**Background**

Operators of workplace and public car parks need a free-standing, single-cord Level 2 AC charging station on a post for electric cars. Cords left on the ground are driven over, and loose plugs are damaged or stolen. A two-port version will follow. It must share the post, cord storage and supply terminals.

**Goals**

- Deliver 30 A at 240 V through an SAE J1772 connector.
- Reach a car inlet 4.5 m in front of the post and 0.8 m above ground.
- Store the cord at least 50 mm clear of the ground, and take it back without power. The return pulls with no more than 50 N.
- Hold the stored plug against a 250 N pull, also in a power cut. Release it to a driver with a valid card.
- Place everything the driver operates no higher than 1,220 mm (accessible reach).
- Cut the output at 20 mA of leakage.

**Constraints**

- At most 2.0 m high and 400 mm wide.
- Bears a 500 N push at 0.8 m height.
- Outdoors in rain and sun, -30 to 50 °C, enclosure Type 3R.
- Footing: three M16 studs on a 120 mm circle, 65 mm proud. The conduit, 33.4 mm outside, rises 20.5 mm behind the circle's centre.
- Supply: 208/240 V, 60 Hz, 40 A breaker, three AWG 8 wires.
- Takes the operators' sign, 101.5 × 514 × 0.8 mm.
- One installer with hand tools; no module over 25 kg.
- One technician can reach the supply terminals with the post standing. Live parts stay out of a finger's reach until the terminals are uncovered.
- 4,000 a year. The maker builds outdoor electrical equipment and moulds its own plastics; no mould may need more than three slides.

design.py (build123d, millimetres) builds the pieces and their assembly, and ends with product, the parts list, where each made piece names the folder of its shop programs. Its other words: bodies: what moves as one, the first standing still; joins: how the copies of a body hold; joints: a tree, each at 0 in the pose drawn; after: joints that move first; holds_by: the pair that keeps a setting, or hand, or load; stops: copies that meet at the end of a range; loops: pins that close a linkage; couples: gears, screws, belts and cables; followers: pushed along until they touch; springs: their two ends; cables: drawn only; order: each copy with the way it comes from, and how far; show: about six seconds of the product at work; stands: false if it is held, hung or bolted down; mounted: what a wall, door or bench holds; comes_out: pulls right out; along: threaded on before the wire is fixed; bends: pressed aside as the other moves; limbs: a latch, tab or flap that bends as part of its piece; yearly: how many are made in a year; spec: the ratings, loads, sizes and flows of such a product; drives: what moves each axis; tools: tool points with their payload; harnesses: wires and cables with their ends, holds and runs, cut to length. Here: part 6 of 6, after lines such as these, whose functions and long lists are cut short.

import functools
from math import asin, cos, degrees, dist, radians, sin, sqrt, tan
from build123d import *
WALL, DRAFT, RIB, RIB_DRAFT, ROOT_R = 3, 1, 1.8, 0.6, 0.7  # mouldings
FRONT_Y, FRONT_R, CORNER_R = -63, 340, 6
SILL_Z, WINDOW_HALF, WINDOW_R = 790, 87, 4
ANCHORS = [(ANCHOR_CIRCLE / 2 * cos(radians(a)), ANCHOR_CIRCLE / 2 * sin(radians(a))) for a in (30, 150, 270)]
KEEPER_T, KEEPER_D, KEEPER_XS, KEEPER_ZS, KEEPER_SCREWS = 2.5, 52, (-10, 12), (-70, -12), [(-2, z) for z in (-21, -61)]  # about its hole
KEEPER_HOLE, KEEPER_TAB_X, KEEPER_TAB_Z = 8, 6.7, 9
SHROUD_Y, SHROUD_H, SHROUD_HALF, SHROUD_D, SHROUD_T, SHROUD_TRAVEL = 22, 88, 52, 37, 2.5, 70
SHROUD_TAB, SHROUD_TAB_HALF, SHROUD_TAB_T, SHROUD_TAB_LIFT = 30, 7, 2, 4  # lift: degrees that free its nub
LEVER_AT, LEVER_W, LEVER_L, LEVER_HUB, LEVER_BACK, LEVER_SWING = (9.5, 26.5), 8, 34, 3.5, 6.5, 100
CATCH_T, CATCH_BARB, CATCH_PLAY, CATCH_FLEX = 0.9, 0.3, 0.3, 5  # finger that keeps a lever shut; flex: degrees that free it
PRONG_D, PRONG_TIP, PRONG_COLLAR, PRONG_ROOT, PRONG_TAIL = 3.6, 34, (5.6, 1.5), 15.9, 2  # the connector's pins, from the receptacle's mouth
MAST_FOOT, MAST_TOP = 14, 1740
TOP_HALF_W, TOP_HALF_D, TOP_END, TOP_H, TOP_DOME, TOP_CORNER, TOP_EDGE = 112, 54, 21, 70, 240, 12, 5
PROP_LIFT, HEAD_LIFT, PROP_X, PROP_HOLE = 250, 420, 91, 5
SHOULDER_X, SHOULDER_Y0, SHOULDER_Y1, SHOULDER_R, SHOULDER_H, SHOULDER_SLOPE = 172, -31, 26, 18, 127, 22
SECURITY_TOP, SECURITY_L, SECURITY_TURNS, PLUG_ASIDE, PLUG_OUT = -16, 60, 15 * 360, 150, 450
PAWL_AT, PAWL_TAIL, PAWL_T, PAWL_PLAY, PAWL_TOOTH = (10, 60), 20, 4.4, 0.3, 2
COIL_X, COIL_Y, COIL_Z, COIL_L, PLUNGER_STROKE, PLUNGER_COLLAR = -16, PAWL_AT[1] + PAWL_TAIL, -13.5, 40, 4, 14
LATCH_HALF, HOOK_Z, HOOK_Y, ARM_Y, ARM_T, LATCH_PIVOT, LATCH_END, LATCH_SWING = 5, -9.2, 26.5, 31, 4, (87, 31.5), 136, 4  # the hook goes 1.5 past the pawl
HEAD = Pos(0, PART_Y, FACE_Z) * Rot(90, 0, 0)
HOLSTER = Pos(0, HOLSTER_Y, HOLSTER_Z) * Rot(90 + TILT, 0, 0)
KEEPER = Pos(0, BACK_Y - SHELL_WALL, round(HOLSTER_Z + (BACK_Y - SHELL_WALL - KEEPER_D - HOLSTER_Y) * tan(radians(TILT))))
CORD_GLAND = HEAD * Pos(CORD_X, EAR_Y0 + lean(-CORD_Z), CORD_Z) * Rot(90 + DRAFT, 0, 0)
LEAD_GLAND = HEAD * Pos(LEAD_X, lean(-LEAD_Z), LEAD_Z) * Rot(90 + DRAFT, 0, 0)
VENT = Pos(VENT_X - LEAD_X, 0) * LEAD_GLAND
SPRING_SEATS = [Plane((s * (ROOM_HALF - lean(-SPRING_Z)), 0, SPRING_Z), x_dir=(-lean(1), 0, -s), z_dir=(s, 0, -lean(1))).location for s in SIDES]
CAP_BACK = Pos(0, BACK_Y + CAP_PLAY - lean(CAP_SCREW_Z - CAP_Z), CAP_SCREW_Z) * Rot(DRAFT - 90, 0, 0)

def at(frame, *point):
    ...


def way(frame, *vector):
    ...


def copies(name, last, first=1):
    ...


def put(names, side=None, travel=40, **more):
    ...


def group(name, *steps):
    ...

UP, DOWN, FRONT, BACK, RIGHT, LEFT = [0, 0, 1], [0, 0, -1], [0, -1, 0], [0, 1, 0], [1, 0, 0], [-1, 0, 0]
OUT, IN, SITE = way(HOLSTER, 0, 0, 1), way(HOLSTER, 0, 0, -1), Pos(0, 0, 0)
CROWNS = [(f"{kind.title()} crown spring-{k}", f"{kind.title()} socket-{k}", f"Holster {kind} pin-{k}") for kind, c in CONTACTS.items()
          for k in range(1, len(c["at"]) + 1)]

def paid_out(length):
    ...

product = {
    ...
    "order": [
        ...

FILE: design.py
        group("head", put("Head housing-1"),
              *[step for k, seat in enumerate(SPRING_SEATS, 1) for step in (
                  put(copies("Rivet seal", 2 * k, 2 * k - 1), way(HEAD * seat, 0, 0, 1), 20),
                  put(f"Side spring-{k}", way(HEAD * seat, 0, 0, 1), 20), put([f"Earth lug-{k}", f"Rivet washer-{k}"], way(HEAD * seat, 0, 0, -1), 20),
                  put(copies("Spring rivet", 2 * k, 2 * k - 1), way(HEAD * seat, 0, 0, 1), 20))],
              put("Breather seal-1", way(VENT, 0, 0, 1), 15), put("Breather-1", way(VENT, 0, 0, 1), 15), put("Breather nut-1", way(VENT, 0, 0, -1), 12),
              *[step for k, seat in enumerate((CORD_GLAND, LEAD_GLAND), 1) for step in (
                  put(f"Gland seal-{k}", way(seat, 0, 0, 1), 15), put(f"Cable gland-{k}", way(seat, 0, 0, 1), 15), put(f"Gland nut-{k}", way(seat, 0, 0, -1), 12))],
              put("Gland insert-1", way(LEAD_GLAND, 0, 0, 1), 20), put("Cord relief-1", way(CORD_GLAND, 0, 0, 1)),
              put("@power board", FRONT, 70), put("@control board", FRONT, 70), put(copies("Board screw", 8), FRONT),
              put(["Earth terminal-1", "Tie mount-1"], FRONT), put([*copies("Earth terminal screw", 2), "Tie mount screw-1"], FRONT),
              put("Core grip-1", FRONT), put(copies("Core grip screw", 2), FRONT), put("Housing gasket-1", FRONT), put(copies("Screw seal", 11), FRONT),
              put("@front panel", FRONT), put(copies("Housing screw", 11), BACK, 80), put("@lower front", FRONT, 80), put(copies("Cover screw", 4), BACK),
              put("@cap bracket", BACK), put(copies("Cap bracket screw", 2), BACK), put("@head cap", UP, 240), put(copies("Cap screw", 2), way(CAP_BACK, 0, 0, 1))),
        group("connector", put("Connector body-1"), put(copies("Connector pin", 3), FRONT), put("Connector cover-1", FRONT),
              put(copies("Connector screw", 2), FRONT)),
        # The connector hangs on the head's power lead, and is plugged in while the head is propped
        put("@connector", path=[[0, 0, -PRONG_TIP - 1], [6, 0, 0], [0, 0, -15], [0, -160, 0]]),
        put("@head", UP, HEAD_LIFT), put("Security screw-1", OUT, 90), put("Rubber plug-1", OUT),
        *[group(socket.lower(), put(socket), put(crown, IN, 15)) for crown, socket, pin in CROWNS],
        group("nose", put("Plug nose-1"), *[put(f"@{socket.lower()}", OUT, 120) for crown, socket, pin in CROWNS], put("Socket retainer-1", OUT, 60),
              put("Retainer screw-1", OUT, 70), put("Wire seal-1", OUT), put("Plug latch-1", way(HOLSTER, 0, 1, 0))),
        group("plug", put("Left handle shell-1"), put(["Proximity switch-1", "Proximity switch plunger-1"], RIGHT), put("@nose", RIGHT),
              put("Plug boot-1", RIGHT), put("Latch pin-1", RIGHT), put("Latch spring-1", RIGHT), put("Right handle shell-1", RIGHT),
              put(copies("Handle screw", 4), RIGHT)),
        put("@plug", OUT, 60),  # its hook swings the pawl aside by the bevel
        group("clamp", put("Clamp half-2"), put(["Clamp shim-1", "Rope bead-1"], RIGHT), put("Clamp half-1", RIGHT), put(copies("Clamp screw", 2), RIGHT),
              put(copies("Clamp screw", 4, 3), LEFT)),
        put("@clamp", DOWN),
    ],
    "show": [
        {"light": True, "move": {"solenoid": PLUNGER_STROKE}, "seconds": 0.4},
        {"move": {"plug": 80}, "seconds": 0.6},
        {"move": {**paid_out(1200), "plug": PLUG_OUT, "solenoid": 0}, "seconds": 1.4},
        {"move": {"thumb latch": LATCH_SWING}, "seconds": 0.3},
        {"move": {"thumb latch": 0}, "seconds": 0.3},
        {"move": {**paid_out(0), "plug": PLUG_ASIDE, "security screw": SECURITY_TURNS}, "seconds": 1.2},
        {"move": {"head": PROP_LIFT, "shroud tab": SHROUD_TAB_LIFT}, "seconds": 1},
        {"move": {"shroud": SHROUD_TRAVEL, **{f"lever catch {k}": CATCH_FLEX for k in (3, 4, 5)}}, "seconds": 0.4},
        {"move": {f"lever {k}": LEVER_SWING for k in (3, 4, 5)}, "seconds": 0.4},
    ],
    "stands": False,
    "mounted": [*copies("Anchor bolt", 3), "Conduit-1"],  # cast into the footing, and drawn from its top
    "spec": {
        "volts": 240, "amps": 30, "hz": 60, "ka": 5, "bil_kv": 6, "watts_lost": 20, "cooling": "AN",
        "ip": 24,  # the rating is Type 3R, which has no IP number
        "grams": 40000,
        "work": [{"drive": "solenoid", "by": "motor", "out": "pawl", "travel": 11, "newtons": 315, "rated": 20}],  # frees a plug that is pulled with 20 N
        "loads": [{"on": "Lock pawl-1", "newtons": 300, "way": OUT, "at": at(HOLSTER, LATCH_HALF - 1, (HOOK_Y + ARM_Y) / 2, -WALL - PAWL_PLAY - PAWL_T)},  # a pull on the locked plug
                  {"on": "Head keeper-1", "newtons": 300, "way": UP, "at": at(KEEPER, 0, KEEPER_T / 2 - KEEPER_D, KEEPER_HOLE / 2)},  # a heave on the locked head
                  {"on": "Shell-1", "newtons": 500, "way": BACK, "at": [0, FRONT_Y, SILL_Z]}],  # someone leans on the post
        "size": [2 * SHOULDER_X, None, MAST_TOP + TOP_H],
        "mates": [["Plug nose-1", "J1772 connector", at(HOLSTER, 0, 0, 0), OUT], ["Holster-1", "J1772 inlet", at(HOLSTER, 0, 0, 0), OUT],
                  *[["Head housing-1", "gland hole M25", at(seat, 0, 0, 0), way(seat, 0, 0, 1)] for seat in (CORD_GLAND, LEAD_GLAND)],
                  ["Base plate-1", f"holes {2 * ANCHORS[0][0]:.0f}"]],
        "swap": {"pull": OUT, "grip": "Left handle shell-1", "release": "solenoid", "live": True, "tools": False},  # the cord feeds the solenoid until its pilot parts
    },
}
